**Hand-over note: crop-spraying drone, after the visit to the contractors' co-operative**

They spray small and sloping fields where a tractor can't go, and want a six-rotor drone that carries liquid over the crop. Expected volume is 10,000 aircraft a year.

**Work**
- 16 litres of liquid per flight, sprayed at 3 litres a minute or more, over a swath of at least 4 m.
- 24.5 kg ready to fly, with battery but without liquid.
- Ten minutes in the air with a full tank. Hover at that weight should draw no more than 4.6 kW.
- Full power must lift at least 1.6 times the loaded weight, for gusts and for stopping a descent.
- It must follow the height of uneven crop by itself, and the pilot must see ahead at dusk.

**Battery**
They already own the packs: 51.8 V, 17.5 Ah, 6 kg, 220 × 70 × 222 mm plus a handle on top. Underneath are the contacts and two 10.4 mm guide holes, 198 mm apart. The aircraft must take them as they are.

**Size**
- Ready to fly: within 2.8 × 2.5 m, and 0.85 m high.
- Packed: it must stand on a 1.2 × 1.2 m load bed with nothing taken off except tank and battery. One person does this by hand, without tools.

**Handling**
- Tank and battery are changed between flights by one person without tools. Nobody will look which way round the tank goes.
- Landings are rough. Twice the loaded weight, coming down on one side first, must do no damage.

**Environment**
Outdoors, in dust, rain and its own spray mist. It is hosed down every evening.

# The design

**What the numbers ask of each rotor**

At the brief's limits the aircraft takes off at 24.5 + 16 = 40.5 kg, so each of six rotors lifts 66 N. I size the structure for 132 N per rotor, 792 N in all. The hard landing puts twice the weight on one skid.

Power settles the rotor size. A rotor of 838 mm lifts 70 N with 2.8 N m at 2,300 rpm. At 66 N that is about 0.62 kW, or 3.7 kW for six. A 700 mm rotor would shorten the arms, but needs about 838/700 = 1.2 times the power. That is 4.4 kW at the shafts, leaving almost nothing of the 4.6 kW for losses.

**Six rotors that also have to pack away**

Four motors stand at the sides, 835 mm out and 435 mm fore and aft. The others stand 700 mm ahead and behind. Fixed arms can't go on a 1.2 m bed, so all six fold.

With all side arms at one height, the front and rear ones would want the same space beside the frame. The front arms therefore lie at 605 mm and the rear ones at 506 mm. The rear pair folds first and the front pair passes over it. Nose and tail arms swing down; at 410 mm long, the tail motor still hangs about 50 mm clear of the ground.

The side motors lean 5° about their arms. In hover this gives 73 N × sin 5° = 6.4 N at 0.94 m, about 6 N m of yaw per rotor, on top of its own 2.9 N m.

**A fold without play**

A pull-pin latch is simple, but 0.1 mm of play at the 25 mm pin offset becomes 2.6 mm at a side motor. Instead, the open arm lies in a slotted, threaded spigot and a hand-turned sleeve screws over both. The sleeve's cone closes on a collar on the tube and draws a conical nose into the root. These seats are about 82 mm apart, so 132 N at the rotor loads the collar with 132 × 662/82 = 1.1 kN. The 8 mm pin guides the fold. The sleeve doesn't bottom: 1.5 mm is left for wear.

The arms are 6061-T6 tube, 36 × 1.2 mm. At the collar, 580 mm from the rotor, the stress is 77 N m / 1,105 mm³ = 70 MPa, against roughly 240 MPa yield. Carbon arms and frame would be lighter, but we have no composite production. That costs mass, which I report below with what has to change.

**One tub, stiffened where the arms pull**

Two plates with spacers would leave the electronics in the spray. The frame is one moulded tub in PA6-GF30 with 3 mm walls. Nose and tail bays are joined by a cable duct on each side of the tank.

A side arm brings 132 N × 735 mm = 97 N m to the wall. Over bolt rows 72 mm apart that is about 0.7 kN per M5 bolt, which would bend a bare 3 mm nylon wall. Aluminium plates 2 mm thick back the bolts, and two tie plates close the bays into boxes. Creep and fatigue of the nylon under the bolts still have to be worked out, and checked with 132 N on an arm, both held and repeated.

**Tank in the middle, battery behind it**

The liquid sits at the centre of lift, so emptying the tank hardly moves the balance. A pack on top of the tank would have to come off at every refill, so it has its own well behind.

The tank is blow-moulded HDPE and holds about 17 litres to the brim. Its shoulders rest on the duct covers. Outlet and handle are central, so it seats either way round, and a 64 mm funnel catches the 28 mm outlet tip up to 18 mm off centre. The battery drops over two taper pins before it meets a floating socket. A quarter-turn latch holds it.

**Getting liquid under the rotor wash**

Four pumps of 1.2 l/min each feed one hanger with two nozzles under a side arm. Eight nozzles at 0.45 l/min give 3.6 l/min. One large pump would need valves to balance four long hoses; separate pumps do it by speed. The hoses run from the flow meter up the legs and along the arms.

**Motors, controllers and their heat**

Each rotor is driven directly by a 75 rpm/V motor: a bought stator and magnet ring in our own base and bell.

| Per rotor | Needed | Available |
|---|---|---|
| Hover torque, as built | 2.9 N m | 3.5 N m continuous |
| Torque at 132 N | 5.3 N m | 5.8 N m peak |
| Speed at 132 N | 3,150 rpm | 3,885 rpm unloaded |

Two sealed 12 × 24 × 6 bearings carry the shaft. The speed controller lies in the arm's tip, under a finned die-cast deck in the air stream. In the frame it would heat a closed box and send 25 A phase currents, not 15 A of supply, down the arm.

**Sensing**

A radar in a sealed drum between the skids measures the crop. Camera and lamps look out of the nose bay. The flight board floats on foam: 120 g on 2.4 N/mm swings at 23 Hz, below the rotors' 38 Hz.

**Legs for rough ground**

Splayed 22 × 1.5 mm legs stand on 16 × 1.5 mm skids with rubber feet. Two times the weight on one skid gives 440 N per foot. With about 164 mm of overhang, the skid sees 440 × 164/227 = 318 MPa. That rules out 6061, so the skids are 7075-T6, at about 500 MPa. Even if the legs took a foot's whole moment, they would see 440 × 186/464 = 176 MPa, against 240 MPa.

**Processes at 10,000 a year**

The volume pays for tools. Housings, blades and joints are moulded, with draft and even walls. Hinge roots, decks, motor bases and bells are die cast, then machined at their seats, holes and threads. Tubes are sawn and jig-drilled, sheet parts blanked and bent, gaskets die cut. Stators, magnet rings, pumps, bearings, the radar's motor and antenna, nozzles and fasteners are bought.

**Wiring**

An AWG8 pair runs to the power board in each bay, with up to 47 A in a loaded hover, and AWG12 pairs go on through the arm tubes. Each loom has slack for folding and is tied to a bridge so it can't pull its plugs. The arms have no fuses of their own, since a blown fuse would stop a rotor. But a short in one arm could set its loom alight, or blow the pack's fuse and stop all six, so the power boards must get a fuse for each arm. Its rating has to be worked out and tested: it must carry full thrust, yet blow before the pack's. Landing on the five rotors that are left must be tested too.

**Assembly and service**

Cradle, backing plates and hinge roots go on the frame first, then landing gear, pumps and radar. Boards and nose bay follow. Each arm is pinned on, gets its loom and motor deck, and is closed once the controller is plugged in. Blades, tie plates, battery and covers come next; the tank is last. A hatch under each motor reaches the controller's plugs, and the strainer unscrews with the tank outlet.

**Check against the brief**

| Target | Verdict |
|---|---|
| 16 litres | Met, about 17 to the brim |
| 3 l/min | Met, 3.6 |
| 4 m swath | To be tested; 110° fans reach about 4.3 m from 1 m up, before rotor wash |
| 24.5 kg ready | Missed, about 29 kg |
| 4.6 kW loaded hover | Missed: 92.4 A × 51.8 V = 4.8 kW |
| 10 minutes | To be tested; 906 Wh / 4.8 kW = 11 minutes to an empty pack |
| Lift 1.6 times weight | To be tested; the motors give 792/441 = 1.8 at 45 kg, but 1.6 already draws about 170 A plus losses from the pack |
| 2.8 × 2.5 × 0.85 m | Met: 2.51 × 2.24 m over the discs, about 0.75 m to the highest blade tip |
| 1.2 × 1.2 m packed | Met, about 1.1 × 1.1 m with blades parked; nose and tail arms hang unclipped and can swing on the road, so each must get a clip or strap |
| Height over crop, view at dusk | Fitted; to be tested in flight |
| Given battery | Not shown yet; the pins match the guide holes, but the well leaves 0.5 to 1 mm a side and the contacts' place is assumed, so their packs must be measured |
| Changes and folding by one person, without tools | No tools needed: hand-turned sleeves, 45 N clips, quarter-turn latch. Lifting a full tank, over 16 kg, some 0.4 m clear of the frame is to be tried |
| Hard landing | To be tested; the tubes hold by these sums, but frame floor, leg sockets and nylon tees need a drop test |
| Dust, rain, spray mist and washing | To be tested, including the co-operative's chemicals on the polycarbonate light covers |

Mass is the main weakness, and it costs power too. With 4.4 kW at the shafts, the 4.8 kW leaves only about 0.4 kW for pumps, electronics and all electrical losses, so flight time has little reserve. About 4.5 kg must come out. Bought-in carbon arm tubes would save only 398 cm³ × (2.7 − 1.6) g/cm³ = 0.4 kg, at a higher price, so hinge roots, frame, arm tips and motors must all get lighter too, by a list of weights and with new strength sums. At 40.5 kg the hover would take about 3.7 + 0.4 = 4.1 kW, and ten minutes of it would leave a quarter of the pack instead of an eighth, if motor tests confirm the 0.4 kW. Two three-pin plugs on the spray board are alike. The level sensor's is numbered, so a swap shows before the bay is closed.

The model that follows still has the heavy parts and the unfused arms, and lacks clips or straps for the folded nose and tail arms. I won't release it for production until all three are put right, the nylon under the root bolts is proved, the packs are measured and the tests in the table are passed.

design.py (build123d, millimetres) builds the pieces and their assembly, and ends with product, the parts list, where each made piece names the folder of its shop programs. Its other words: bodies: what moves as one, the first standing still; joins: how the copies of a body hold; joints: a tree, each at 0 in the pose drawn; flexible: thin and springy; stops: copies that meet at the end of a range; springs: their two ends; order: each copy with the way it comes from, and how far; show: about six seconds of the product at work; set: formed after fitting; carries: the load of its use; yearly: how many are made in a year; spec: the ratings, loads, sizes and flows of such a product; drives: what moves each axis; tools: tool points with their payload; balances: it walks, flies, swims or balances; harnesses: wires and cables with their ends, holds and runs, cut to length. Part 1 of 5:

FILE: design.py
"""Six-rotor crop sprayer with a 16 litre tank. The nose points to +y."""

import functools
import math

from build123d import *


# Layout
SIDE_X, SIDE_Y, END_Y, SWEEP = 835, 435, 700, 21
NOSE_Z, FRONT_Z, REAR_Z, TAIL_Z = 567, 605, 506, 545
SIDE_ARM, END_ARM = 650, 410  # fold pin to rotor axis
SIDE_ROOT, END_ROOT = 85, 35  # frame to fold pin
MOTOR_CANT = 5  # the side motors lean about their arms, for yaw
SIDE_FOLD, END_FOLD, FOLD_ROLL = 116, 90, 5
DRAFT, DEEP_DRAFT, CAST_DRAFT = 1, 0.6, 3
CLEAR = {3: 3.4, 4: 4.5, 5: 5.5, 6: 6.6}  # clearance holes, ISO 273
PILOT_D, BOSS_D, TAPPING_L = 2.4, 6.5, 13  # for 2.9 thread-forming screws

# Frame
FLOOR_Z, DUCT_Z, REAR_RIM, FRONT_RIM = 475, 548, 572, 642
FRAME_WALL, PAD_PROUD, FRAME_R = 3, 0.3, 16
FACE_INNER, FACE_OUTER, END_HALF = 60, -46, 44  # ends of the faces that carry the hinge roots
CHIN_Y, CHIN_Z, DUCT_Y, STEP_Y, STEP_R = 185, 517, 91.5, 93.5, 8
WELL_X, WELL_Y, WELL_R, BATTERY_WELL_X, BATTERY_WELL_Y, BATTERY_WELL_R = 138, 95.5, 5, 112, -170, 12
SEAT_Y, DIVIDER_Z = 94.5, 520
CABLE_HOLE_D, CABLE_HOLE_AT = 25, (-6, 10)
BAY_HOLE, BAY_HOLE_D, LEAD_HOLE, LEAD_HOLE_D = (0, 112), 22, (-88, -196), 22
KERB_D, KERB_H, DRAINS, DRAIN_D = 29, 8, [(-140, -155), (140, -155), (0, -243)], 4
LOBE_ROOT, LOBE_TIP, LOBE_OUT, ANTENNA_OUT = 38, 25, 56, 30
EAR_D, EAR_H = 11, 11
FRONT_EARS = [(s * x, y) for s in (1, -1) for x, y in ((174, 104), (90, 235))]
REAR_EARS = [(x, -y) for x, y in FRONT_EARS]
DUCT_EAR_X, DUCT_EAR_Y = 174, 30
RIB_T, RIB_H, RIB_XS, RIB_Y = 2, 6, (-58, -24, 24, 58), 181
POST_H, POST_HOLE, BAY_BOSS_H = 12, 12.6, 7
BULKHEAD_Y, BULKHEAD_T, DUCT_X, ARCH_SIZE, ARCH_Z = 96, 6, 153, (20, 9), 530
STRUT_X, STRUT_Y, STRUT_Z, STRUT_D, STRUT_L = 140.4, -84, 540, 10, 26.1
WELL_POSTS, WELL_POST_W, POST_CORE_D, POST_CORE_L = [(x, -176.5) for x in (-58, 58)], 8, 4.8, 55

# Backing plates behind the hinge roots, and the tie plates that join them and close both bays into boxes
BACKING_EDGE, BACKING_REACH, BACKING_SCREW, BACKING_RAIL, CLINCH_HOLE = 6, 24, 16, 11, 5.4
FRONT_TIE_Z, REAR_TIE_Z, TIE_T, TIE_INSET, TIE_FLANGE = 641, REAR_RIM, 1.5, 8, 20
TIE_POSTS, TIE_WALL_XS, TIE_WALL_Z = [(x, -177) for x in (-92, 92)], (-110, 0, 110), 629
TIE_WINDOWS = [(-128, -52, 114, 160), (-38, 38, 114, 160), (52, 128, 114, 160)]

# Stowage: a stalk and a spring clip hold each folded side arm
STALK_Y, STALK_FRONT_Z, STALK_REAR_Z, STALK_W, STALK_T, STALK_SCREW = 106, 582, 530, 18, 4, 11
STALK_KNEE, STALK_FACE, STALK_RISE, STALK_EDGE, JAW_W, JAW_SPACER = 28, 40.6, 101, 9, 14, 2
JAW_AT, JAW_T, JAW_WRAP, JAW_LIP, JAW_BITE, BEVEL_W, BEVEL_T = 24, 0.8, 125, 6, 0.3, 12, 1.6

# Covers: rows are (inset, height)
COVER_WALL, COVER_CORNER_R = 2.2, 5
GASKET_FREE, GASKET_T, STOP_D, ANTENNA_PAD = 3, 2, 7, 0.8  # stops under the screws leave the foam two thirds of its height
FRONT_COVER_ROWS = [(0, 0), (1, 8), (4, 17), (9, 23)]
REAR_COVER_ROWS = [(0, 0), (0.6, 5), (2.6, 10), (8, 14)]
COVER_BEAD_W, COVER_BEAD_YS = 8, (124, 216)
DUCT_COVER_T, DUCT_COVER_X, FIN_T = 2.5, 169, 3
TANK_GUIDE_X, TANK_GUIDE_Y, TANK_GUIDE_LAND, DUCT_LEDGE = 135, 84, 1, (141, 166, -98)
BAY_X, BAY_Y0, BAY_Y1, BAY_Z, BAY_R, BAY_WALL = 100, 97, 181, 365, 16, 2.2
BAY_EARS = [(x, y) for x in (-105, 105) for y in (118, 160)]
BAY_VENT = (-70, 139)
EYE_Z, LAMP_X, EYE_THREAD, GLAND_AT = 435, 55, 16, (76, 139)

# Boards: length, width, centre and screw holes
BOARD_T, BOARD_R, BOARD_HOLE = 1.6, 3, 3.2
POWER_BOARD, POWER_HOLES = (100, 50), [(0, 0), *[(x, y) for x in (-45, 45) for y in (-20, 20)]]
POWER_FRONT_Y, POWER_REAR_Y = 152, -202
BRIDGE_X, BRIDGE_Y, BRIDGE_W, BRIDGE_T, BRIDGE_FOOT_T, LOOM_TIE = 41, 20, 7, 3.5, 2, (11.5, 46)
FLIGHT_BOARD, FLIGHT_AT, FLIGHT_HOLES = (70, 56), (94, 131), [(x, y) for x in (-30, 30) for y in (-8, 8)]
HOOD_SIZE, HOOD_WALL = (50, 34, 9), 1.6
BALLAST_SIZE, BALLAST_T, FOAM_SIZE, FOAM_AT, STANDOFF_D, STANDOFF_L = (76, 54), 3, (12, 12, 10), [(x, y) for x in (-27, 27) for y in (-21, 21)], 4.2, 12
SNUBBERS, SNUBBER_HOLE, SNUBBER_GAP, SNUBBER_WASHER = [(-15, 0), (15, 0)], 9.5, 2, (3.2, 12, 1)
RADIO_SIZE, RADIO_AT = (50, 52, 20), (-94, 131)
AERIAL_SOCKETS, AERIAL_SOCKET_H, DATA_SOCKETS = [(x, 19) for x in (-18, -6, 6, 18)], 6, [(-12, -18), (12, -18)]
LEAD_TERMINALS, TERMINAL_H, PHASE_HOLES, PHASE_BORE, ARM_SOCKET_PITCH = [(-10, -17), (10, -17)], 6.5, [(92, y) for y in (7.2, 0, -7.2)], 3, 28
TIE_MOUNTS, TIE_MOUNT_H, TRUNK_TIE, HOSE_TIES = [(x, y) for x in (-DUCT_X, DUCT_X) for y in (-50, 15)], 5, (-62, 575), (265, 345)
SPRAY_BOARD, SPRAY_AT, SPRAY_HOLES = (140, 60), (-16, 139), [(x, y) for x in (-65, 65) for y in (-25, 25)]
ESC_BOARD, ESC_X, ESC_TOP, ESC_HOLES = (196, 44), -88, 40.5, [(x, y) for x in (-91, 50) for y in (-17, 17)]
ESC_PAD, ESC_PAD_X, ESC_THREAD, ESC_DRILLED = (40, 30), -68, 5, 5.8

# Supply, and currents in a loaded hover
VOLTS, ARM_AMPS, PHASE_AMPS, SPRAY_AMPS, PUMP_AMPS, AVIONICS_AMPS, RADAR_AMPS, LAMP_AMPS = 51.8, 15, 25, 2.4, 0.5, 0.5, 0.7, 0.25

# Hinge: z runs along the arm, the fork opens toward +x
TUBE_D, TUBE_WALL, TUBE_START, TUBE_END = 36, 1.2, 14, -50
PIN_D, PIN_OFFSET, BUSH_D, BUSH_L, BUSH_FLANGE = 8, 25, 10, 10, 15
LUG_R, LUG_HALF, LUG_WEB, LUG_RELIEF_D, LUG_RELIEF_AT, BUTT, SLOT_PLAY = 9, 17.2, 3.5, 24, 3.4, 12, 0.2
FORK_HALF, FORK_REACH, POCKET_REACH, CHEEK_TOP = 27.5, 40.5, 36, 11
SPIGOT_D, SPIGOT_PITCH, SPIGOT_END, SPIGOT_THREAD = 54, 6, 62, 27
GROOVE_DEPTH, GROOVE_FLOOR, GROOVE_ANGLE, CREST_PLAY, THREAD_RELIEF, RELIEF_RAMP, RUN_OUT = 1.8, 2.7, 30, 0.15, 6.5, 4, 4.5  # stub trapezoidal thread
FLANGE_T, HORN_WALL, ROOT_BORE = 5, 2.5, 26
SIDE_FLANGE, SIDE_HORN, SIDE_BOLTS = (-40, 57, -33, 60), (-29, 44.5, -32, 58), [(x, y) for x in (-34, 51) for y in (-21, 51)]
END_FLANGE, END_HORN, END_BOLTS = (-40, 40, -45, 29), (-28.2, 28.2, -43, 28.2), [(x, y) for x in (-33, 33) for y in (-38, 16)]
KNUCKLE_L, KNUCKLE_BORE, GLUE_GAP, RIVET_X, RIVET_HOLE = 128, 26.6, 0.1, 116.5, 4.1
NOSE_R, NOSE_L, NOSE_CONE, COLLAR_AT, COLLAR_L, COLLAR_R, COLLAR_TIP_R, SLEEVE_TAKE_UP = 16.5, 3, 30, 64, 12, 22, 19, 1.5  # the two cones that the sleeve draws tight
SLEEVE_AT, SLEEVE_L, SLEEVE_D, SLEEVE_NECK_D, SLEEVE_TURNS, SLEEVE_FLUTES = 40, 48, 61, 44, 4, 14

# Arm tip: origin where rotor axis and arm axis cross, x outward
MOUNT_WALL, MOUNT_RIM, BOWL_R, BOWL_FOOT_R, BOWL_Z, BOWL_KNEE = 2.4, 34, 60, 39, -39, (57, 14)
TRAY_END, TRAY_HALF, TRAY_Z, TRAY_R = -195, 28, 22, 10
SOCKET_END, SOCKET_LIP, SOCKET_R, SOCKET_LIP_D, TROUGH_Z = -140, -46, 21.2, 31, 9
BUNG_L, BUNG_HOLE, BUNG_BORE, BUNG_LIP, BUNG_SQUEEZE = 8, (7.5, -4), 9.8, 2, 0.9
HANGER_X, HANGER_BOLT, PAD_D, PAD_LOW, PAD_HIGH = -97, 30, 12, -24, 23
HATCH = [(-4, -46), (0, -2), (70, -2), (70, -46)]
LIGHT_SCREWS, LIGHT_EAR_T, LIGHT_BOSS_H, WHIP_X, BREATHER_X = [(-13, -17), (-13, 17)], 2, 9, -14, -26
DECK_TOP, DECK_WALL, DECK_EAR_D, DECK_EAR_H, MOUNT_EAR_H, EAR_OUT = 48, 2.2, 11, 5, 6, 5
EAR_ANGLE, EAR_XS, LIMITER_D, DECK_STOP_D, DECK_GASKET_FREE, DECK_GASKET_T = 50, (-62, -176), 5, 6, 1.5, 1
DECK_BORE, PHASE_X, PHASE_HOLE, PHASE_BUNDLE = 20, 45, 11, 7.6
FINS, FIN_PITCH, DECK_FIN, FIN_H, FIN_FROM, FIN_TO = 7, 7, 2, 6, -186, -64

# Motor: origin on the deck
STATOR_D, STATOR_BORE, STATOR_Z, STATOR_H, SLOTS, POLES = 100, 70, 10, 15, 36, 42
BASE_D, BASE_FLOOR, BASE_WALL, BASE_H, BASE_TUBE_D, BASE_BORE, BASE_PCD, BASE_BOSS_H = 74, 2.5, 2.4, 27, 31, 21, 50, 8
BASE_DRAINS, BASE_DRAIN_D, BASE_DRAIN_Z, BASE_DRAIN_L = 4, 5, 5.1, 8
BEARING_D, BEARING_W, BEARING_SPLIT, SHAFT_D, SHAFT_HEAD_D, SHAFT_HEAD_H = 24, 6, 15.8, 12, 14, 2.5  # 6901-2RS C3
RING_D, RING_BORE, RING_Z, RING_H, AIR_GAP = 109, 105.4, 8, 20, 0.5
BELL_D, BELL_RIM, BELL_CROWN, BELL_WALL, HUB_D, HUB_TOP, HUB_PCD = 110, 33, 36, 2.2, 21, 43, 28
VENTS, VENT_D, VENT_PCD, BELL_SPIGOT = 8, 21, 72, 2.5
SHAFT_THREAD, SHAFT_HOLE, PRELOAD_SPRING_H = 11, 14, 1
SHAFT_PRESS, BEARING_PRESS, BEARING_SLIP, STATOR_PRESS = 0.03, 0.022, 0.01, 0.09  # the outer rings stay tight to 110 C

# Rotor
ROTOR_D, BLADE_PIVOT, PIVOT_D, BLADE_STEPS = 838, 30, 10, 16
BLADE_FOLD, BLADE_LEAD, BLADE_LAG = 90, 144, 132  # stowed, and as far as its mate and the clamp let it swing
CLAMP_T, CLAMP_END_R, CLAMP_HALF, WASHER_D, WASHER_T, BLADE_ROOT_T, BLADE_ROOT_R, BLADE_EYE_T, BLADE_COLLAR_R = 3, 12, 20, 20, 1.5, 9, 17, 6.1, 8.8
PIVOT_SPIGOT_D, PIVOT_SPIGOT_L, WAVE_GAP = 8, 2.7, 0.7  # a wave washer sets the blade's friction
# Blade rows: from the pivot, leading edge, trailing edge, angle, thickness, that of the edges, camber
BLADE_ROWS = [(6, 14.5, -14.5, 0, 5.9, 5, 0), (30, 15, -16, 2, 5.9, 4, 0), (77, 22, -52, 18, 5.6, 0.8, 0.04), (101, 24, -57, 17, 5, 0.8, 0.05), (160, 23, -49, 13, 4.4, 0.8, 0.05),
              (240, 20, -37, 10, 3.6, 0.8, 0.05), (320, 17, -25, 7.5, 2.8, 0.8, 0.05), (ROTOR_D / 2 - BLADE_PIVOT, 13, -15, 5.5, 2.2, 0.8, 0.05)]

# Nozzle hanger: heights from the arm axis
STEM_D, STEM_BORE, STEM_FLOOR, FORK_Z, HANGER_FLANGE_T, HANGER_FLANGE_W = 20, 15, -168, -178, 4.6, 32
BRANCH, BRANCH_DEPTH, BRANCH_HALF, BRANCH_WEB = [(0, FORK_Z), (44, -190), (88, -217)], 17, 7, 3
NOZZLE_X, DROP_D, DROP_CORE, DROP_TOP, DROP_STEP, DROP_Z, NOZZLE_THREAD = 88, 17, 8, -202, -217, -243, 10
INLET_Z, OUTLET_Z, BLEED_Z, PORT_D, PORT_OUT, PORT_THREAD, GUSSET = -52, -141, -44, 12, 20, 6, (23, -85)
PORT_CORE, SIDE_PORTS = 4.8, [(-1, INLET_Z), (-1, OUTLET_Z), (1, OUTLET_Z)]
PLUG_D, PLUG_L, PLUG_HEAD_D, PLUG_HEAD_H, PLUG_GROOVE_D, PLUG_GROOVE_W = 14.6, 10, 18, 2.4, 11.7, 2.8  # for an O-ring 11.5 x 2
HOSE_D, CLIP_XS, CLIP_W, CLIP_WALL, CLIP_DROP, CLIP_STRETCH = 8, (-210, -340, -470), 6, 2, 25, 0.6

# Landing gear
SKID_X, SKID_Z, SKID_D, SKID_L, GEAR_Y, LEG_PITCH, SPLAY = 248, 18, 16, 570, -17, 173, 9
LEG_D, GEAR_WALL, LEG_START, LEG_TOP_GAP, BRACE_AT = 22, 1.5, 12, 8, 144  # along the leg from the skid's axis
TEE_WALL, TEE_HALF, SKID_TEE_L, BRACE_TEE_L, BRACE_START, TEE_BOLT, TEE_PAD = 3, 22, 46, 40, 14, 30, 15
SOCKET_L, SOCKET_D, SOCKET_BOLT, SOCKET_PLATE, SOCKET_PLATE_T = 52, 29, 32, (-37, 20, -15.5, 15.5), 7
LEG_BOLT_X, LEG_BOLT_Y, NUT_PLATE, NUT_PLATE_T = DUCT_X, 6.5, (-11, 11, -12, 24), 8
FOOT_L, FOOT_DEPTH, FOOT_END_D, FOOT_STRETCH = 54, 40, 22, 0.8
BEAM, BEAM_L, SADDLE_H, SADDLE_W = 20, 476, 11, 24
BEAM_SPACER_L = 16.7  # keeps the bolts from crushing the beam

# Tank: the outline's corners are (x, z, radius)
TANK_Z, TANK_TOP, TANK_WALL, TANK_EDGE_R, TANK_HALF_LOW, TANK_HALF_HIGH = 266, 673, 2.3, 16, 70, 88
TANK_SEAT = DUCT_Z + DUCT_COVER_T
TANK_OUTLINE = [(50, TANK_Z, 60), (134, 272, 20), (134, TANK_SEAT, 4), (182, TANK_SEAT, 22), (180, 671, 24), (110, TANK_TOP, 60)]
PANEL, PANEL_Z, PANEL_DEPTH = (190, 210, 24), 420, 4  # sunk into both broad faces
HANDLE_D, HANDLE_X, HANDLE_TOP, HANDLE_BEND = 24, 60, 732, 22
NECK_D, NECK_X, NECK_TOP, NECK_PITCH = 76, -124, 704, SPIGOT_PITCH
BEAD_H, BEAD_W, BEAD_Z, BEAD_TURNS, BEAD_PHASE, CAP_GAP, CAP_LIFT = 2.2, 2.8, 686, 2.2, 20, 0.4, 0.55
CAP_H, CAP_WALL, CAP_RIBS, CAP_SEAL_T, CAP_SQUEEZE, VENT_HOLE = 28, 2.4, 18, 3, 1, 10
BOSS_BORE, BOSS_FLANGE_D, BOSS_FLANGE_T, OUTLET_THREAD, OUTLET_THREAD_L, OUTLET_L, OUTLET_TIP_D = 29, 46, 3, 36, 8, 27, 28
STRAINER_D, STRAINER_L, STRAINER_THREAD = 24, 60, 20

# Pump group
PUMP_Z, PUMP_X, PUMP_Y, PUMP_PORT, PUMP_SCREWS, PUMP_FOOT, PUMP_OUTLET, PUMP_L = 238, 34, 22, 10, (60, 84), 20, 17, 96
SEAT_BORE, SEAT_WALL, SEAT_LAND, SEAT_LEAD, SEAT_TOP, FUNNEL_D = 44, 2.5, 249, 252, 262, 64
SENSOR_Y, LIFTER_D, LIFTER_TOP, SEAT_BOSS_D, SEAT_BOSS_H, SEAT_THREAD = 40, 5, 244, 10, 14, 9.5
METER_SIZE, BEAM_BOLT_X = (128, 76, 24), 24
SHEET_T, BRACKET_W, BRACKET_X, BRACKET_END = 2, 72, 71, 130
GROMMET_HOLE, GROMMET_D, GROMMET_LIP, GROMMET_BORE, SLEEVE_FLANGE_T = 9.5, 12, 2.5, 4.5, 0.8  # the rubber mounts of the pumps and the battery socket

# Radar: z runs along the drum from its base
RADAR_D, RADAR_L, RADAR_Z, RADAR_X, RADAR_SPLIT, RADAR_WALL, RADAR_EDGE_R = 104, 170, 106, 86, 42, 2.2, 20
RADAR_EAR_D, RADAR_EAR_PCD, RADAR_PCD, RADAR_PLUG_HOLE, RADAR_BRACKET_W, RADAR_BRACKET_T = 9, 111, 30, 13, 44, 4
RADAR_MOTOR_D, RADAR_MOTOR_L, CARRIER_W, CARRIER_L, CARRIER_X, CARRIER_SCREW, PANEL_SCREWS = 46, 26, 36, 96, 12, 10, (30, 84)
RADAR_GASKET_FREE, RADAR_GASKET_T, RADAR_GASKET_W, RADAR_STOP_D, RADAR_VENT = 1.5, 1, 4, 6, (-27.5, 0)
RADAR_RING_BORE, RADAR_RING_CORD, RADAR_GROOVE_W, RADAR_GROOVE_DEPTH = 38, 1.5, 2.1, 1.1  # an O-ring under the motor's foot, round its plug and screws

# Battery
BATTERY_SIZE, BATTERY_Y, BATTERY_Z, BATTERY_R = (220, 70, 222), -133, 368, 10
CRADLE_W, CRADLE_PLAY, CRADLE_END, CRADLE_BOLT_X, CRADLE_BOLT_Y = 40, 2.5, 136, 126, 10
SOCKET_X, SOCKET_WINDOW, SOCKET_SCREW, SOCKET_FLOAT = -50, (44, 18), 33, 1.2
GUIDE_PINS, GUIDE_HOLE, GUIDE_PIN_D, GUIDE_PIN_L, GUIDE_PIN_CONE = [(-99, 0), (99, 0)], 5.1, 10, 38, 16  # the pack is on them before it meets the socket
LATCH_Y, LATCH_REACH, LATCH_W, LATCH_T, LATCH_PLAY, LATCH_SPRING_H = -186, 32, 22, 4.5, 0.8, 3.5
LATCH_TURN, LATCH_PIVOT_D, LATCH_INSERT_L, LATCH_TAIL, LATCH_PEG_AT, LATCH_PEG_D, DETENT_H, DETENT_FLANK = 90, 6, 10, 3, 16, 5, 0.6, 30


def sin(degrees):
    return math.sin(math.radians(degrees))


def cos(degrees):
    return math.cos(math.radians(degrees))


def tan(degrees):
    return math.tan(math.radians(degrees))


TUBE_R = TUBE_D / 2
JOURNAL_D, HUB_Z = SHAFT_D - BEARING_SLIP, BASE_H + PRELOAD_SPRING_H  # ground to 12 g5
SLEEVE_SEAT, SLEEVE_MAJOR = SPIGOT_END - SLEEVE_AT, SPIGOT_D + 2 * CREST_PLAY
SLEEVE_MINOR, SLEEVE_PHASE = SLEEVE_MAJOR - 2 * GROOVE_DEPTH, 360 * (SPIGOT_THREAD - RUN_OUT) / SPIGOT_PITCH + 180
END_WALL_Y = END_Y - END_ARM - END_ROOT
BOARD_Z = FLOOR_Z + FRAME_WALL + POST_H
BALLAST_Z = FLOOR_Z + FRAME_WALL + FOAM_SIZE[2]
FLIGHT_Z, SNUBBER_Z = BALLAST_Z + STANDOFF_L, BALLAST_Z + BALLAST_T + SNUBBER_GAP
BAY_RIM = FLOOR_Z - GASKET_T
DECK_RIM = MOUNT_RIM + DECK_GASKET_T
DECK_LUGS = [lug for s in (1, -1) for lug in (((BOWL_R + EAR_OUT) * cos(EAR_ANGLE), s * (BOWL_R + EAR_OUT) * sin(EAR_ANGLE), s * EAR_ANGLE),
                                              *[(x, s * (TRAY_HALF + EAR_OUT), s * 90) for x in EAR_XS])]
DECK_EARS = [(x, y) for x, y, _ in DECK_LUGS]
LEG_REACH = (FLOOR_Z - SKID_Z) / cos(SPLAY)
LEG_TOP_X = SKID_X - LEG_REACH * sin(SPLAY)
BRACE_X, BRACE_Z = SKID_X - BRACE_AT * sin(SPLAY), SKID_Z + BRACE_AT * cos(SPLAY)
BEAM_Z = BRACE_Z + SADDLE_H  # underside
METER_Z = BEAM_Z + BEAM + SHEET_T
WING_Z = PUMP_Z - PUMP_FOOT - GROMMET_LIP
BLADE_Z = HUB_TOP + CLAMP_T + WAVE_GAP + WASHER_T + BLADE_ROOT_T / 2
PIVOT_L, PIN_JOURNAL_D, PIN_SPIGOT_D = WAVE_GAP + 2 * WASHER_T + BLADE_ROOT_T, PIVOT_D - 0.2, PIVOT_SPIGOT_D - 0.04
BATTERY_TOP = BATTERY_Z + BATTERY_SIZE[2]
LATCH_Z = BATTERY_TOP + LATCH_PLAY
CAP_Z = NECK_TOP + CAP_SEAL_T - CAP_SQUEEZE + CAP_WALL - CAP_H
CAP_MINOR, CAP_SEAT, CAP_THREAD = NECK_D + 2 * CAP_GAP, CAP_H - CAP_WALL, CAP_H - CAP_WALL - 0.5
CAP_PHASE = BEAD_PHASE - 360 * (BEAD_Z + CAP_LIFT - CAP_Z - CAP_THREAD + RUN_OUT) / NECK_PITCH
OUTLET_TOP = TANK_Z - BOSS_FLANGE_T
CUT, KEEP = Mode.SUBTRACT, Mode.INTERSECT


# ---------------------------------------------------------------- sketches and features

def rounded(corners, radius=0):
    """A polygon with round corners; a third number is that corner's own radius."""
    spots, arcs, ends = [Vector(*corner[:2]) for corner in corners], [], []
    for before, spot, after, corner in zip([spots[-1], *spots], spots, [*spots[1:], spots[0]], corners):
        r, a, b = corner[2] if len(corner) > 2 else radius, (before - spot).normalized(), (after - spot).normalized()
        half = a.get_angle(b) / 2
        ends.append((spot + a * (r / tan(half)), spot + b * (r / tan(half))))
        arcs.append([Edge.make_three_point_arc(ends[-1][0], spot + (a + b).normalized() * (r / sin(half) - r), ends[-1][1])] if r else [])
    edges = [edge for arc, here, there in zip(arcs, ends, [*ends[1:], ends[0]]) for edge in (*arc, Edge.make_line(here[1], there[0]))]
    face = Face(Wire(edges))
    return face if face.normal_at().Z > 0 else rounded(corners[::-1], radius)


def oblong(x0, x1, y0, y1, radius=0):
    return rounded([(x0, y0), (x1, y0), (x1, y1), (x0, y1)], radius)


def centred(length, width, radius=0):
    return oblong(-length / 2, length / 2, -width / 2, width / 2, radius)


def discs(diameter, centres=((0, 0),)):
    with BuildSketch() as sketch:
        with Locations(*centres):
            Circle(diameter / 2)
    return sketch.sketch


def hexagon(flats):
    return rounded(circle_of(6, flats / cos(30)))


def circle_of(count, diameter, start=0):
    return [(diameter / 2 * cos(start + 360 * k / count), diameter / 2 * sin(start + 360 * k / count)) for k in range(count)]


def symmetric(half):
    """The corners of the +x half, followed by their mirror images."""
    return [*half, *[(-x, *rest) for x, *rest in reversed(half) if x]]


def inset(corners, by, radii=True):
    """The corners of an anticlockwise outline, moved inward; their radii follow, or stay."""
    moved = []
    for before, (x, y, *own), after in zip([corners[-1], *corners], corners, [*corners[1:], corners[0]]):
        a, b = Vector(x - before[0], y - before[1]).normalized(), Vector(after[0] - x, after[1] - y).normalized()
        step = Vector(-a.Y - b.Y, a.X + b.X) * (by / (1 + a.dot(b)))
        moved.append((x + step.X, y + step.Y, *[r - by * radii * math.copysign(1, a.cross(b).Z) for r in own]))
    return moved


def prism(sketch, start, end, draft=0, on=Plane.XY, mode=Mode.ADD):
    """Extrudes a sketch from one height over a plane to another, narrowing by the draft."""
    with BuildPart() as feature:
        extrude(sketch, amount=abs(end - start), dir=(0, 0, 1), taper=draft)
    add(on.offset(start).location * (feature.part if end > start else feature.part.mirror(Plane.XY)), mode=mode)


def both_ways(sketch, half, draft=DRAFT, on=Plane.XY):
    """Extrudes a sketch to both sides of a parting plane."""
    prism(sketch, 0, half, draft, on)
    prism(sketch, 0, -half, draft, on)


def turned(profile, on=Plane.XY, mode=Mode.ADD):
    """Revolves corners (radius, height) about a plane's normal."""
    with BuildPart() as feature:
        revolve(Plane.XZ * rounded(profile), Axis.Z)
    add(on.location * feature.part, mode=mode)


def holes(diameter, start, end, centres=((0, 0),), on=Plane.XY, draft=0):
    prism(discs(diameter, centres), start, end, draft, on, CUT)


def ring(bore, outside, height):
    with BuildPart() as part:
        prism(discs(outside), 0, height)
        holes(bore, 0, height)
    return part.part


def bent_strip(line, width, t=SHEET_T):
    """Sheet along a centre line of (x, z) corners, bent at each over a radius of its thickness."""
    ways = [Vector(b[0] - a[0], b[1] - a[1]).normalized() for a, b in zip(line, line[1:])]
    faces = []
    for side in (1, -1):
        face = []
        for (x, z), a, b in zip(line, [ways[0], *ways], [*ways, ways[-1]]):
            step, turn = Vector(-a.Y - b.Y, a.X + b.X) * (side * t / 2 / (1 + a.dot(b))), round(a.cross(b).Z)
            face.append((x + step.X, z + step.Y, abs(turn) * (t if turn == side else 2 * t)))
        faces.append(face)
    prism(rounded(faces[1] + faces[0][::-1]), -width / 2, width / 2, on=Plane.XZ)


# ---------------------------------------------------------------- the six arms

class Arm:
    """One arm's places: its tip, its hinge (x along the arm, y the way it folds) and its root on the frame."""

    def __init__(self, x, y, z, heading, cant, roll, root, tube, spin, blades):
        self.side, self.front, self.root_name, self.spin = x != 0, y > 0, root, spin
        self.length, self.root_length, self.fold = (SIDE_ARM, SIDE_ROOT, SIDE_FOLD) if self.side else (END_ARM, END_ROOT, END_FOLD)
        self.flange, self.bolts, self.cable_hole = (SIDE_FLANGE, SIDE_BOLTS, CABLE_HOLE_AT) if self.side else (END_FLANGE, END_BOLTS, (0, 0))
        self.hand = -1 if root == "Left hinge root" else 1
        self.tube_name, self.upturned = tube, cos(roll) < 0
        self.rim = FRONT_RIM if self.front else REAR_RIM
        self.level = Location((x, y, z), (0, 0, heading))
        self.tip = self.level * Rot(cant, 0, 0)
        self.hinge = self.level * Pos(-self.length, 0, 0) * Rot(roll, 0, 0)
        self.root = self.level * Pos(-self.length - self.root_length, 0, 0) * Plane.YZ.location * Rot(0, 0, 180 * (self.side and self.front))
        self.motor = self.tip * Pos(0, 0, DECK_TOP)
        self.rotor = self.motor * Rot(0, 0, blades - heading)
        self.blade_angle = blades - heading


ARMS = [Arm(0, END_Y, NOSE_Z, 90, 0, -90, "End hinge root", "End arm tube", 1, -69),
        Arm(-SIDE_X, SIDE_Y, FRONT_Z, 180 - SWEEP, -MOTOR_CANT, FOLD_ROLL, "Left hinge root", "Left front arm tube", -1, 63),
        Arm(-SIDE_X, -SIDE_Y, REAR_Z, 180 + SWEEP, MOTOR_CANT, 180 + FOLD_ROLL, "Left hinge root", "Rear arm tube", 1, 75),
        Arm(0, -END_Y, TAIL_Z, -90, 0, -90, "End hinge root", "End arm tube", -1, 0),
        Arm(SIDE_X, -SIDE_Y, REAR_Z, -SWEEP, -MOTOR_CANT, -FOLD_ROLL, "Right hinge root", "Rear arm tube", -1, 22),
        Arm(SIDE_X, SIDE_Y, FRONT_Z, SWEEP, MOTOR_CANT, 180 - FOLD_ROLL, "Right hinge root", "Right front arm tube", 1, -38)]
SIDE_ARMS = [arm for arm in ARMS if arm.side]


# ---------------------------------------------------------------- frame and covers

def on_side_face(along, out=-PAD_PROUD):
    """A point in plan, measured on the face that carries the front right hinge root."""
    back = SIDE_ARM + SIDE_ROOT - out
    return (SIDE_X - back * cos(SWEEP) + along * sin(SWEEP), SIDE_Y - back * sin(SWEEP) - along * cos(SWEEP))


def end_corners(way, out=-PAD_PROUD):
    """The +x corners of the nose (way 1) or the tail (way -1), anticlockwise."""
    corners = [on_side_face(FACE_INNER, out), on_side_face(FACE_OUTER, out), (END_HALF, END_WALL_Y + out)]
    return [(x, way * y, FRAME_R) for x, y in corners][::way]


def frame_plan():
    return symmetric([*end_corners(-1, (FRONT_RIM - REAR_RIM) * tan(DEEP_DRAFT) - PAD_PROUD), *end_corners(1)])


def lobe_corners(sunk=0):
    return [(*on_side_face(LOBE_ROOT, -PAD_PROUD - sunk), COVER_CORNER_R * (not sunk)), (*on_side_face(LOBE_TIP, LOBE_OUT), 12),
            (*on_side_face(-LOBE_TIP, LOBE_OUT), 12), (*on_side_face(FACE_OUTER, -PAD_PROUD - sunk), FRAME_R * (not sunk))]


def front_cover_plan():
    inner, _, end = end_corners(1)
    return symmetric([(inner[0], SEAT_Y, COVER_CORNER_R), inner, *lobe_corners(), end])


def rear_cover_plan():
    corners, well_x = end_corners(-1), BATTERY_WELL_X - 1
    return symmetric([*corners, (corners[-1][0], -SEAT_Y, COVER_CORNER_R), (well_x, -SEAT_Y, COVER_CORNER_R), (well_x, BATTERY_WELL_Y + 1, BATTERY_WELL_R - 1)])


RIM_LINE = [(END_Y, FRONT_RIM), (STEP_Y, FRONT_RIM), (DUCT_Y, DUCT_Z, STEP_R), (-DUCT_Y, DUCT_Z, STEP_R), (-STEP_Y, REAR_RIM), (-END_Y, REAR_RIM)]
ANTENNAS = symmetric([on_side_face(0, ANTENNA_OUT)])
DUCT_EARS = [(x, y) for x in (DUCT_EAR_X, -DUCT_EAR_X) for y in (-DUCT_EAR_Y, DUCT_EAR_Y)]
POWER_POSTS = [(x, at + y) for at in (POWER_FRONT_Y, POWER_REAR_Y) for x, y in POWER_HOLES]
FLIGHT_POSTS, RADIO_POSTS = ([(at[0] + x, at[1] + y) for x, y in FLIGHT_HOLES] for at in (FLIGHT_AT, RADIO_AT))
SNUBBER_POSTS = [(FLIGHT_AT[0] + x, FLIGHT_AT[1] + y) for x, y in SNUBBERS]
SPRAY_POSTS = [(SPRAY_AT[0] + x, SPRAY_AT[1] + y) for x, y in SPRAY_HOLES]
LEG_YS = (GEAR_Y - LEG_PITCH / 2, GEAR_Y + LEG_PITCH / 2)
LEG_BOLTS = [(x, y + dy) for x in (LEG_BOLT_X, -LEG_BOLT_X) for y in LEG_YS for dy in (-LEG_BOLT_Y, LEG_BOLT_Y)]
CRADLE_BOLTS = [(x, y) for x in (CRADLE_BOLT_X, -CRADLE_BOLT_X) for y in (-CRADLE_BOLT_Y, CRADLE_BOLT_Y)]


def on_flank(side, y, z):
    """A place on the frame's drafted side wall: x points out of the frame, z up the wall."""
    (x0, y0, _), (x1, y1, _) = frame_plan()[2:4]
    slope = (x1 - x0) / (y1 - y0)
    x = x0 + slope * (y - y0) - (FRONT_RIM - z) * tan(DEEP_DRAFT)
    return Pos(side * x, y, z) * Rot(0, 0, 90 - side * (90 + math.degrees(slope))) * Rot(0, DEEP_DRAFT, 0)


STALKS = [on_flank(math.copysign(1, arm.tip.position.X), *((-STALK_Y, STALK_REAR_Z) if arm.front else (STALK_Y, STALK_FRONT_Z))) * Rot(180 * (not arm.front), 0, 0)
          for arm in SIDE_ARMS]
STALK_SCREWS = [(0, -STALK_SCREW), (0, STALK_SCREW)]


def frame_hull(wall):
    """The frame as a solid ring round its wells; with a wall, the room inside it."""
    well = symmetric([(BATTERY_WELL_X, BATTERY_WELL_Y, BATTERY_WELL_R), (BATTERY_WELL_X, -WELL_Y, WELL_R), (WELL_X, -WELL_Y, WELL_R), (WELL_X, WELL_Y, WELL_R)])
    chin = [(CHIN_Y, FLOOR_Z + wall), (2 * END_WALL_Y - CHIN_Y, FLOOR_Z + wall), (2 * END_WALL_Y - CHIN_Y, 2 * CHIN_Z - FLOOR_Z + wall)]
    with BuildPart() as hull:
        prism(rounded(inset(frame_plan(), wall)), FRONT_RIM, FLOOR_Z + wall, DEEP_DRAFT)
        prism(rounded(chin), -SIDE_X, SIDE_X, on=Plane.YZ, mode=CUT)
        prism(rounded(inset(well, -wall)), FLOOR_Z, FRONT_RIM, DEEP_DRAFT, mode=CUT)
    return hull.part


def root_pad(arm):
    """The upright face to which a hinge root is bolted; it runs up to the rim."""
    left, right, low, high = arm.flange
    to_rim = arm.rim - arm.root.position.Z
    return oblong(*sorted((arm.hand * left, arm.hand * right)), *((-to_rim, high) if arm.side and arm.front else (max(low, FLOOR_Z - arm.root.position.Z), to_rim)))


def duct_arches():
    """The cables' ways through the two bulkheads; they are open below, and drain the frame."""
    with BuildPart() as arches:
        for x in (DUCT_X, -DUCT_X):
            prism(Pos(x, BULKHEAD_Y) * centred(*ARCH_SIZE), FLOOR_Z, ARCH_Z, DRAFT)
    return arches.part


def over_rim():
    """In side view, what lies above the stepped rim."""
    return rounded([*RIM_LINE, (-END_Y, TANK_TOP), (END_Y, TANK_TOP)][::-1])


def frame_moulding():
    """One ribbed tub: nose and tail bays joined by two cable ducts."""
    floor = FLOOR_Z + FRAME_WALL
    with BuildPart() as room:
        add(frame_hull(FRAME_WALL))
        for x in RIB_XS:
            prism(oblong(x - RIB_T / 2, x + RIB_T / 2, -END_Y, END_Y), floor, floor + RIB_H, DRAFT, mode=CUT)
        prism(oblong(-SIDE_X, SIDE_X, RIB_Y - RIB_T / 2, RIB_Y + RIB_T / 2), floor, floor + RIB_H, DRAFT, mode=CUT)
        for side in (1, -1):  # bulkheads brace the front arms' walls against the tank well
            prism(oblong(*sorted((side * (WELL_X - 2 * WELL_R), side * DUCT_EAR_X)), BULKHEAD_Y - BULKHEAD_T / 2, BULKHEAD_Y + BULKHEAD_T / 2), floor, FRONT_RIM, DEEP_DRAFT, mode=CUT)
        for x, y in WELL_POSTS + TIE_POSTS:  # posts for the rear cover and the rear tie plate
            prism(oblong(x - WELL_POST_W / 2, x + WELL_POST_W / 2, y - WELL_POST_W / 2, BATTERY_WELL_Y + 2, 3.8), floor, REAR_RIM + 1, DEEP_DRAFT, mode=CUT)
    with BuildPart() as frame:
        add(frame_hull(0))
        for arm in ARMS:
            prism(root_pad(arm), -FRAME_WALL, 0, on=Plane(arm.root))
        for side in (1, -1):  # ledges under the antenna lobes
            prism(rounded([(side * x, y, r) for x, y, r in lobe_corners(2)][::side]), FRONT_RIM, FRONT_RIM - FRAME_WALL, CAST_DRAFT)
        for ears, rim in ((FRONT_EARS, FRONT_RIM), (REAR_EARS, REAR_RIM), (DUCT_EARS, DUCT_Z)):
            prism(discs(EAR_D + 1, ears), rim, rim - EAR_H, DRAFT)
            holes(PILOT_D, rim, rim - EAR_H, ears)
        add(room.part, mode=CUT)
        prism(over_rim(), -SIDE_X, SIDE_X, on=Plane.YZ, mode=CUT)
        prism(oblong(-BATTERY_WELL_X - 3, BATTERY_WELL_X + 3, -SEAT_Y - FRAME_WALL, -SEAT_Y), REAR_RIM, DIVIDER_Z, DEEP_DRAFT)
        for posts, top in ((POWER_POSTS + RADIO_POSTS, BOARD_Z), (SNUBBER_POSTS, SNUBBER_Z)):
            prism(discs(BOSS_D, posts), floor, top, DRAFT)
            holes(PILOT_D, top, top - POST_HOLE, posts)
        prism(discs(KERB_D, [BAY_HOLE]), floor, floor + KERB_H, DRAFT)
        holes(PILOT_D, REAR_RIM, REAR_RIM - POST_HOLE, WELL_POSTS + TIE_POSTS)
        holes(POST_CORE_D, FLOOR_Z, FLOOR_Z + POST_CORE_L, [(x, y + 1) for x, y in WELL_POSTS + TIE_POSTS], draft=DEEP_DRAFT)
        prism(discs(BOSS_D, BAY_EARS), floor, floor + BAY_BOSS_H, DRAFT)
        holes(PILOT_D, FLOOR_Z, floor + BAY_BOSS_H, BAY_EARS)
        add(duct_arches(), mode=CUT)
        holes(CLEAR[5], FLOOR_Z, floor, LEG_BOLTS)
        holes(CLEAR[4], FLOOR_Z, floor, [(x, BATTERY_Y + y) for x, y in CRADLE_BOLTS])
        holes(BAY_HOLE_D, FLOOR_Z, floor + KERB_H, [BAY_HOLE], draft=DRAFT)
        holes(DRAIN_D, FLOOR_Z, floor, DRAINS)
        holes(LEAD_HOLE_D, FLOOR_Z, floor, [LEAD_HOLE])
    return frame.part


def make_frame():
    with BuildPart() as frame:
        add(frame_moulding())
        holes(CLEAR[4], -SIDE_X, SIDE_X, [(STRUT_Y, STRUT_Z)], Plane.YZ)
        holes(CLEAR[4], -DUCT_Y, -WELL_Y - FRAME_WALL, [(x, TIE_WALL_Z) for x in TIE_WALL_XS], Plane.XZ)
        for stalk in STALKS:
            holes(CLEAR[4], 1, -FRAME_WALL - 1, STALK_SCREWS, Plane(stalk * Plane.YZ.location))
        for arm in ARMS:
            holes(CLEAR[5], 0, -2 * FRAME_WALL, [(arm.hand * x, y) for x, y in arm.bolts], Plane(arm.root))
            holes(CABLE_HOLE_D, 0, -2 * FRAME_WALL, [(arm.hand * arm.cable_hole[0], arm.cable_hole[1])], Plane(arm.root))
    return frame.part


def make_duct_strut():
    """Braces a rear arm's wall against the tank well"""
    return ring(4, STRUT_D, STRUT_L)


def backing_sizes(side):
    """Half the bolts' spacing across, the height of the upper row over the lower, and that of the flange's top."""
    (left, low), *_, (right, high) = SIDE_BOLTS if side else END_BOLTS
    return (right - left) / 2, high - low, REAR_TIE_Z - (REAR_Z if side else TAIL_Z) - low


def backing_line(side):
    """x runs up the drafted wall from the lower bolts, z into the frame; the flange lies level."""
    corner = backing_sizes(side)[2] - SHEET_T / 2
    return [(-BACKING_EDGE, SHEET_T / 2), (corner, SHEET_T / 2), (corner - BACKING_REACH * tan(DEEP_DRAFT), BACKING_REACH)]


def backing_holes(side):
    """The root's bolts, the window for the loom, and where across the flange its two nuts stand."""
    half, rise, _ = backing_sizes(side)
    return [(x, y) for x in (0, rise) for y in (-half, half)], (BACKING_RAIL, rise - BACKING_RAIL * side, BACKING_RAIL - half, half - BACKING_RAIL), (BACKING_RAIL - half, half - BACKING_RAIL)


def backing_plate(side):
    bolts, window, nuts = backing_holes(side)
    half, rise, top = backing_sizes(side)
    with BuildPart() as plate:
        bent_strip(backing_line(side), 2 * (half + BACKING_EDGE))
        holes(CLEAR[5], 0, SHEET_T, bolts)
        prism(oblong(*window, 8), 0, SHEET_T, mode=CUT)
        holes(CLINCH_HOLE, rise, top + 1, [(y, BACKING_SCREW) for y in nuts], Plane.YZ)
    return plate.part


def make_side_backing_plate():
    """Spreads the root's bolts over the nylon, and leads their load into the tie plate"""
    return backing_plate(True)


def make_end_backing_plate():
    return backing_plate(False)


def backing_place(arm):
    middle = sum(x for x, _ in arm.bolts) / 4
    low = min((arm.root * Pos(arm.hand * middle, y, 0) for _, y in arm.bolts), key=lambda place: place.position.Z)
    out = Plane(arm.root).z_dir
    spot = low.position - out * (PAD_PROUD + FRAME_WALL + (arm.rim - low.position.Z) * tan(DEEP_DRAFT))
    return Plane(spot, (0, 0, 1), -out).location * Rot(0, DEEP_DRAFT, 0)


def tie_screws(front):
    """In plan, where a tie plate is screwed to its backing plates; the nose's lies too low to be reached."""
    spots = [(backing_place(arm) * Pos(backing_sizes(arm.side)[2], y, BACKING_SCREW)).position
             for arm in ARMS[1:] if arm.front == front for y in backing_holes(arm.side)[2]]
    return [(spot.X, spot.Y) for spot in spots]


TIE_WALL_Y = WELL_Y + FRAME_WALL - (TIE_WALL_Z - FLOOR_Z) * tan(DEEP_DRAFT)
TIE_BEND_Y, TIE_HALF = TIE_WALL_Y + 2 * TIE_T, max(TIE_WALL_XS) + 12
TIE_EDGE = [on_side_face(along, -TIE_INSET) for along in (FACE_INNER - 8, FACE_OUTER + 10)]
FRONT_TIE_PLAN = symmetric([(TIE_HALF, TIE_BEND_Y), (TIE_HALF, TIE_BEND_Y + 4, 3), *[(*corner, 6) for corner in TIE_EDGE]])
REAR_TIE_PLAN = symmetric([(END_HALF - 8, TIE_INSET - END_WALL_Y, 6), *[(x, -y, 6) for x, y in TIE_EDGE[::-1]], (136, -124, 6), (116, -172.6, 6),
                           (74, -172.6, 3), (68, -198, 6)])


def make_front_tie_plate():
    """Carries the two front arms' thrust on each other; its flange is screwed to the tank well"""
    top, foot = FRONT_TIE_Z + TIE_T, FRONT_TIE_Z + TIE_T - TIE_FLANGE
    wall = lambda z: TIE_WALL_Y + (TIE_WALL_Z - z) * tan(DEEP_DRAFT)
    flange = [(wall(foot), foot), (wall(foot) + TIE_T, foot), (wall(top) + TIE_T, FRONT_TIE_Z, TIE_T), (TIE_BEND_Y, FRONT_TIE_Z), (TIE_BEND_Y, top), (wall(top), top, 2 * TIE_T)]
    with BuildPart() as plate:
        prism(rounded(FRONT_TIE_PLAN), FRONT_TIE_Z, top)
        prism(rounded(flange), -TIE_HALF, TIE_HALF, on=Plane.YZ)
        for window in TIE_WINDOWS:
            prism(oblong(*window, 12), FRONT_TIE_Z, top, mode=CUT)
        holes(CLEAR[4], FRONT_TIE_Z, top, tie_screws(True))
        holes(CLINCH_HOLE, -DUCT_Y, -TIE_BEND_Y, [(x, TIE_WALL_Z) for x in TIE_WALL_XS], Plane.XZ)
    return plate.part


def make_rear_tie_plate():
    """Joins the three rear arms round the battery well"""
    with BuildPart() as plate:
        prism(rounded(REAR_TIE_PLAN), 0, TIE_T)
        holes(CLEAR[4], 0, TIE_T, tie_screws(False))
        holes(CLEAR[3], 0, TIE_T, TIE_POSTS)
    return plate.part


BEVEL = SIDE_FOLD - SWEEP - 90
STALK_LINE = [(STALK_T / 2, -STALK_SCREW - STALK_EDGE), (STALK_T / 2, STALK_KNEE), (STALK_FACE - STALK_T / 2, STALK_KNEE), (STALK_FACE - STALK_T / 2, STALK_RISE + STALK_EDGE)]


def make_stowage_stalk():
    with BuildPart() as stalk:
        bent_strip(STALK_LINE, STALK_W, STALK_T)
        holes(CLEAR[4], 0, STALK_FACE, [*STALK_SCREWS, (0, STALK_RISE)], Plane.YZ)
    return stalk.part


def dome(plan, rows, wall=0):
    """A cover's outer body; with a wall, the room under it."""
    top = rows[-1][1]
    with BuildPart() as body:
        loft([Plane.XY.offset(z * (top - wall) / top) * rounded(inset(inset(plan, by * (1 - wall / top), False), wall)) for by, z in rows])
    return body.part


def cover_shell(plan, rows, ears):
    add(dome(plan, rows))
    prism(discs(EAR_D + 1, ears), 0, COVER_WALL, CAST_DRAFT)
    add(dome(plan, rows, COVER_WALL), mode=CUT)
    cover_stops(ears)


def cover_stops(screws):
    prism(discs(STOP_D, screws), 0, -GASKET_T, CAST_DRAFT)
    holes(CLEAR[3], -GASKET_T, COVER_WALL, screws)

def make_front_cover():
    top = FRONT_COVER_ROWS[-1][1]
    with BuildPart() as cover:
        cover_shell(front_cover_plan(), FRONT_COVER_ROWS, FRONT_EARS)
        prism(discs(30, ANTENNAS), top, top + ANTENNA_PAD, 30)
        holes(12.5, top - COVER_WALL, top + ANTENNA_PAD, ANTENNAS)
        for x in RIB_XS:  # stiffening beads
            for half, foot, mode in ((COVER_BEAD_W / 2, top, Mode.ADD), (COVER_BEAD_W / 2 - 1.2, top - COVER_WALL, CUT)):
                prism(oblong(x - half, x + half, COVER_BEAD_YS[0] - half, COVER_BEAD_YS[1] + half, half - 0.1), foot, foot + 1, 30, mode=mode)
    return cover.part


def detent(reach, on=Plane.XY, mode=Mode.ADD):
    """A low ridge across the latch's seat, or the groove that drops over it."""
    foot = 0.4 + DETENT_H / tan(DETENT_FLANK)
    prism(rounded(symmetric([(foot, 0), (0.4, DETENT_H)])), -reach, reach, on=Plane(on.location * Plane.XZ.location), mode=mode)


def make_rear_cover():
    top = REAR_COVER_ROWS[-1][1]
    seat = LATCH_Z - REAR_RIM - GASKET_T
    with BuildPart() as cups:
        for x, y in WELL_POSTS:
            prism(oblong(x - 5.7, x + 5.7, y - 5.7, y + 16, 5.5), 0, top - 1, -CAST_DRAFT)
        add(dome(rear_cover_plan(), REAR_COVER_ROWS, COVER_WALL / 2), mode=KEEP)
    with BuildPart() as cover:
        cover_shell(rear_cover_plan(), REAR_COVER_ROWS, REAR_EARS)
        add(cups.part)
        holes(STOP_D + 1.2, top, COVER_WALL, WELL_POSTS, draft=CAST_DRAFT)
        cover_stops(WELL_POSTS)
        pivot, peg = Plane(Pos(0, LATCH_Y, seat)), LATCH_TAIL + LATCH_PEG_D / 2
        prism(discs(LATCH_W - 2), top - seat, 0, CAST_DRAFT, pivot)
        prism(discs(2 * LATCH_PIVOT_D + 0.5), top - seat, -LATCH_INSERT_L - 2.5, DRAFT, pivot)
        prism(discs(LATCH_PEG_D, [(-peg, -LATCH_PEG_AT), (LATCH_PEG_AT, peg)]), top - seat, LATCH_T, DEEP_DRAFT, pivot)  # the latch's two stops
        detent(LATCH_W / 2 - 1.5, pivot)
        holes(6, 0, -LATCH_INSERT_L - 0.5, on=pivot)
        holes(LATCH_W / 2, 0, DETENT_H, on=pivot)
    return cover.part


def gasket(plan, ears):
    """Keeps out what runs off a cover; the bay itself breathes through ducts, arms and drains, and its boards are varnished."""
    with BuildPart() as part:
        prism(rounded(plan), 0, GASKET_FREE)
        prism(discs(EAR_D + 3, ears), 0, GASKET_FREE)
        prism(rounded(inset(plan, FRAME_WALL + 0.5)), 0, GASKET_FREE, mode=CUT)
        holes(STOP_D, 0, GASKET_FREE, ears)
    return part.part


def make_front_gasket():
    return gasket(front_cover_plan(), FRONT_EARS)


def make_rear_gasket():
    return gasket(rear_cover_plan(), REAR_EARS)


DUCT_COVER_LINE = [(DUCT_LEDGE[2], REAR_RIM - DUCT_COVER_T), (-STEP_Y + 0.2, REAR_RIM - DUCT_COVER_T), (-DUCT_Y, DUCT_Z, STEP_R), (DUCT_Y, DUCT_Z, STEP_R), (DUCT_Y + 0.5, REAR_RIM)]


def make_right_duct_cover():
    """Bedded in sealant, it closes a cable duct up to the rear gasket; it carries the tank's shoulder, and centres the tank over its valve seat."""
    inner, r = DUCT_Y - DUCT_COVER_T, STEP_R - DUCT_COVER_T
    section = [*DUCT_COVER_LINE, (inner + 0.5, REAR_RIM), (inner, TANK_SEAT, r), (-inner, TANK_SEAT, r), (DUCT_COVER_T - STEP_Y, REAR_RIM), (DUCT_LEDGE[2], REAR_RIM)]
    left, right, end = DUCT_LEDGE
    plan = [(left, end), (right, end), (right, 0.2 - STEP_Y), (DUCT_COVER_X, 0.2 - STEP_Y), (DUCT_COVER_X, STEP_Y), (TANK_GUIDE_X, STEP_Y), (TANK_GUIDE_X, 0.2 - STEP_Y), (left, 0.2 - STEP_Y)]
    with BuildPart() as cover:
        prism(rounded(section), TANK_GUIDE_X, DUCT_COVER_X, on=Plane.YZ)
        prism(rounded(plan), DUCT_Z, REAR_RIM, DEEP_DRAFT, mode=KEEP)
        lead_in = [(TANK_GUIDE_X, DUCT_Z + TANK_GUIDE_LAND), (TANK_GUIDE_X + DUCT_COVER_T, TANK_SEAT), (TANK_GUIDE_X, TANK_SEAT)]
        prism(rounded(lead_in), STEP_R - DUCT_Y, DUCT_Y - STEP_R, on=Plane.XZ, mode=CUT)
        for way in (1, -1):
            fin = [(way * TANK_GUIDE_Y, TANK_SEAT - 1), (way * (inner + 1), TANK_SEAT + 3), (way * (inner + 2), REAR_RIM - 1), (way * (TANK_GUIDE_Y + 3), REAR_RIM - 1), (way * (TANK_GUIDE_Y + 0.3), REAR_RIM - 9)]
            with BuildPart(mode=Mode.PRIVATE) as guide:
                prism(oblong(DUCT_X - FIN_T / 2, DUCT_X + FIN_T / 2, -STEP_Y, STEP_Y), DUCT_Z, REAR_RIM, DRAFT)
                prism(rounded(fin), TANK_GUIDE_X, DUCT_COVER_X, on=Plane.YZ, mode=KEEP)
            add(guide.part)
        prism(discs(EAR_D + 1, DUCT_EARS[:2]), DUCT_Z, TANK_SEAT)
        holes(CLEAR[3], DUCT_Z, TANK_SEAT, DUCT_EARS[:2])
    return cover.part


def mirrored(piece, plane=Plane.YZ):
    with BuildPart() as part:
        add(piece)
        mirror(about=plane, mode=Mode.REPLACE)
    return part.part


def make_left_duct_cover():
    return mirrored(make_right_duct_cover())


def tub(outline, rim, floor, edge_r, draft=DRAFT):
    """A drafted block with a round edge at its closed end."""
    with BuildPart() as body:
        prism(outline, rim, floor, draft)
        fillet(body.edges().group_by(Axis.Z)[0 if floor < rim else -1], edge_r)
    return body.part


BAY_FRONT = Plane((0, BAY_Y1 - (BAY_RIM - EYE_Z) * tan(DRAFT), EYE_Z), (1, 0, 0), (0, cos(DRAFT), -sin(DRAFT)))
EYES = [(0, 0), (LAMP_X, 0), (-LAMP_X, 0)]


def make_nose_bay():
    """Hangs under the nose with the spray board, the camera and two lamps."""
    floor = BAY_Z + BAY_WALL
    with BuildPart() as bay:
        add(tub(oblong(-BAY_X, BAY_X, BAY_Y0, BAY_Y1, BAY_R), BAY_RIM, BAY_Z, 8))
        prism(discs(EAR_D + 2, BAY_EARS), BAY_RIM, BAY_RIM - BAY_WALL, CAST_DRAFT)
        prism(discs(STOP_D, BAY_EARS), BAY_RIM, FLOOR_Z, CAST_DRAFT)
        add(tub(oblong(BAY_WALL - BAY_X, BAY_X - BAY_WALL, BAY_Y0 + BAY_WALL, BAY_Y1 - BAY_WALL, BAY_R - BAY_WALL), BAY_RIM, floor, 8 - BAY_WALL), mode=CUT)
        prism(discs(BOSS_D, SPRAY_POSTS), floor, floor + POST_H, DRAFT)
        holes(PILOT_D, floor + POST_H, floor + POST_H - POST_HOLE, SPRAY_POSTS)
        holes(CLEAR[3], FLOOR_Z, BAY_RIM - BAY_WALL, BAY_EARS)
        holes(CLEAR[6], BAY_Z, floor, [BAY_VENT])
        holes(LEAD_HOLE_D, BAY_Z, floor, [GLAND_AT])
        holes(EYE_THREAD + 0.5, -BAY_Y1, 2 * BAY_WALL - BAY_Y1, [(x, EYE_Z) for x, _ in EYES], Plane.XZ)
    return bay.part


def make_bay_gasket():
    return gasket(symmetric([(BAY_X + 0.5, BAY_Y0 - 0.5, BAY_R), (BAY_X + 0.5, BAY_Y1 + 0.5, BAY_R)]), BAY_EARS)


def make_ballast_plate():
    """Carries the flight board on four foam blocks: 120 g on 2.4 N/mm swings at 23 Hz, under the rotors' 38 to 110 Hz"""
    with BuildPart() as plate:
        prism(centred(*BALLAST_SIZE, BOARD_R), 0, BALLAST_T)
        holes(STANDOFF_D, 0, BALLAST_T, FLIGHT_HOLES)
        holes(SNUBBER_HOLE, 0, BALLAST_T, SNUBBERS)
    return plate.part


def make_flight_hood():
    """Shields the inertial sensor and the barometer from draughts"""
    length, width, height = HOOD_SIZE
    with BuildPart() as hood:
        add(tub(centred(length, width, 5), 0, height, 3, 2))
        prism(centred(FLIGHT_BOARD[0] - 2, 24, 3), 0, HOOD_WALL)
        add(tub(centred(length - 2 * HOOD_WALL, width - 2 * HOOD_WALL, 5 - HOOD_WALL), 0, height - HOOD_WALL, 3 - HOOD_WALL, 2), mode=CUT)
        holes(CLEAR[3], 0, HOOD_WALL, FLIGHT_HOLES)
    return hood.part


def make_battery_latch():
    """A turn button over the pack's rear edge. It clicks in at both stops: about 12 N at the end of its fin lifts it off the ridge."""
    with BuildPart() as latch:
        prism(oblong(-LATCH_W / 2, LATCH_W / 2, -LATCH_W / 2, LATCH_REACH, 8), 0, LATCH_T, DRAFT)
        prism(oblong(-1.5, 1.5, 8, LATCH_REACH - 2, 1.2), LATCH_T, LATCH_T + 10, DRAFT)
        prism(oblong(-LATCH_TAIL, LATCH_TAIL, -LATCH_PEG_AT - 3, 0, 1.5), 0, LATCH_T, DRAFT)
        for turn in (0, LATCH_TURN):
            detent(LATCH_W / 2 - 1, Plane.XY.rotated((0, 0, turn)), CUT)
        holes(LATCH_PIVOT_D + 0.25, 0, LATCH_T)
    return latch.part


CRADLE_X = BATTERY_SIZE[0] / 2 + CRADLE_PLAY + SHEET_T / 2
CRADLE_LINE = symmetric([(-CRADLE_END, FLOOR_Z - BATTERY_Z - SHEET_T / 2), (-CRADLE_X, FLOOR_Z - BATTERY_Z - SHEET_T / 2), (-CRADLE_X, -SHEET_T / 2)])
SOCKET_SCREWS = [(SOCKET_X - SOCKET_SCREW, 0), (SOCKET_X + SOCKET_SCREW, 0)]
CRADLE_WINDOW = [side + 2 * SOCKET_FLOAT for side in SOCKET_WINDOW]


def make_battery_cradle():
    with BuildPart() as cradle:
        bent_strip(CRADLE_LINE, CRADLE_W)
        holes(CLEAR[4], 0, FLOOR_Z, CRADLE_BOLTS)
        holes(GROMMET_HOLE, -SHEET_T, 0, SOCKET_SCREWS)
        holes(GUIDE_HOLE, -SHEET_T, 0, GUIDE_PINS)
        prism(Pos(SOCKET_X, 0) * centred(*CRADLE_WINDOW, 3), -SHEET_T, 0, mode=CUT)
    return cradle.part
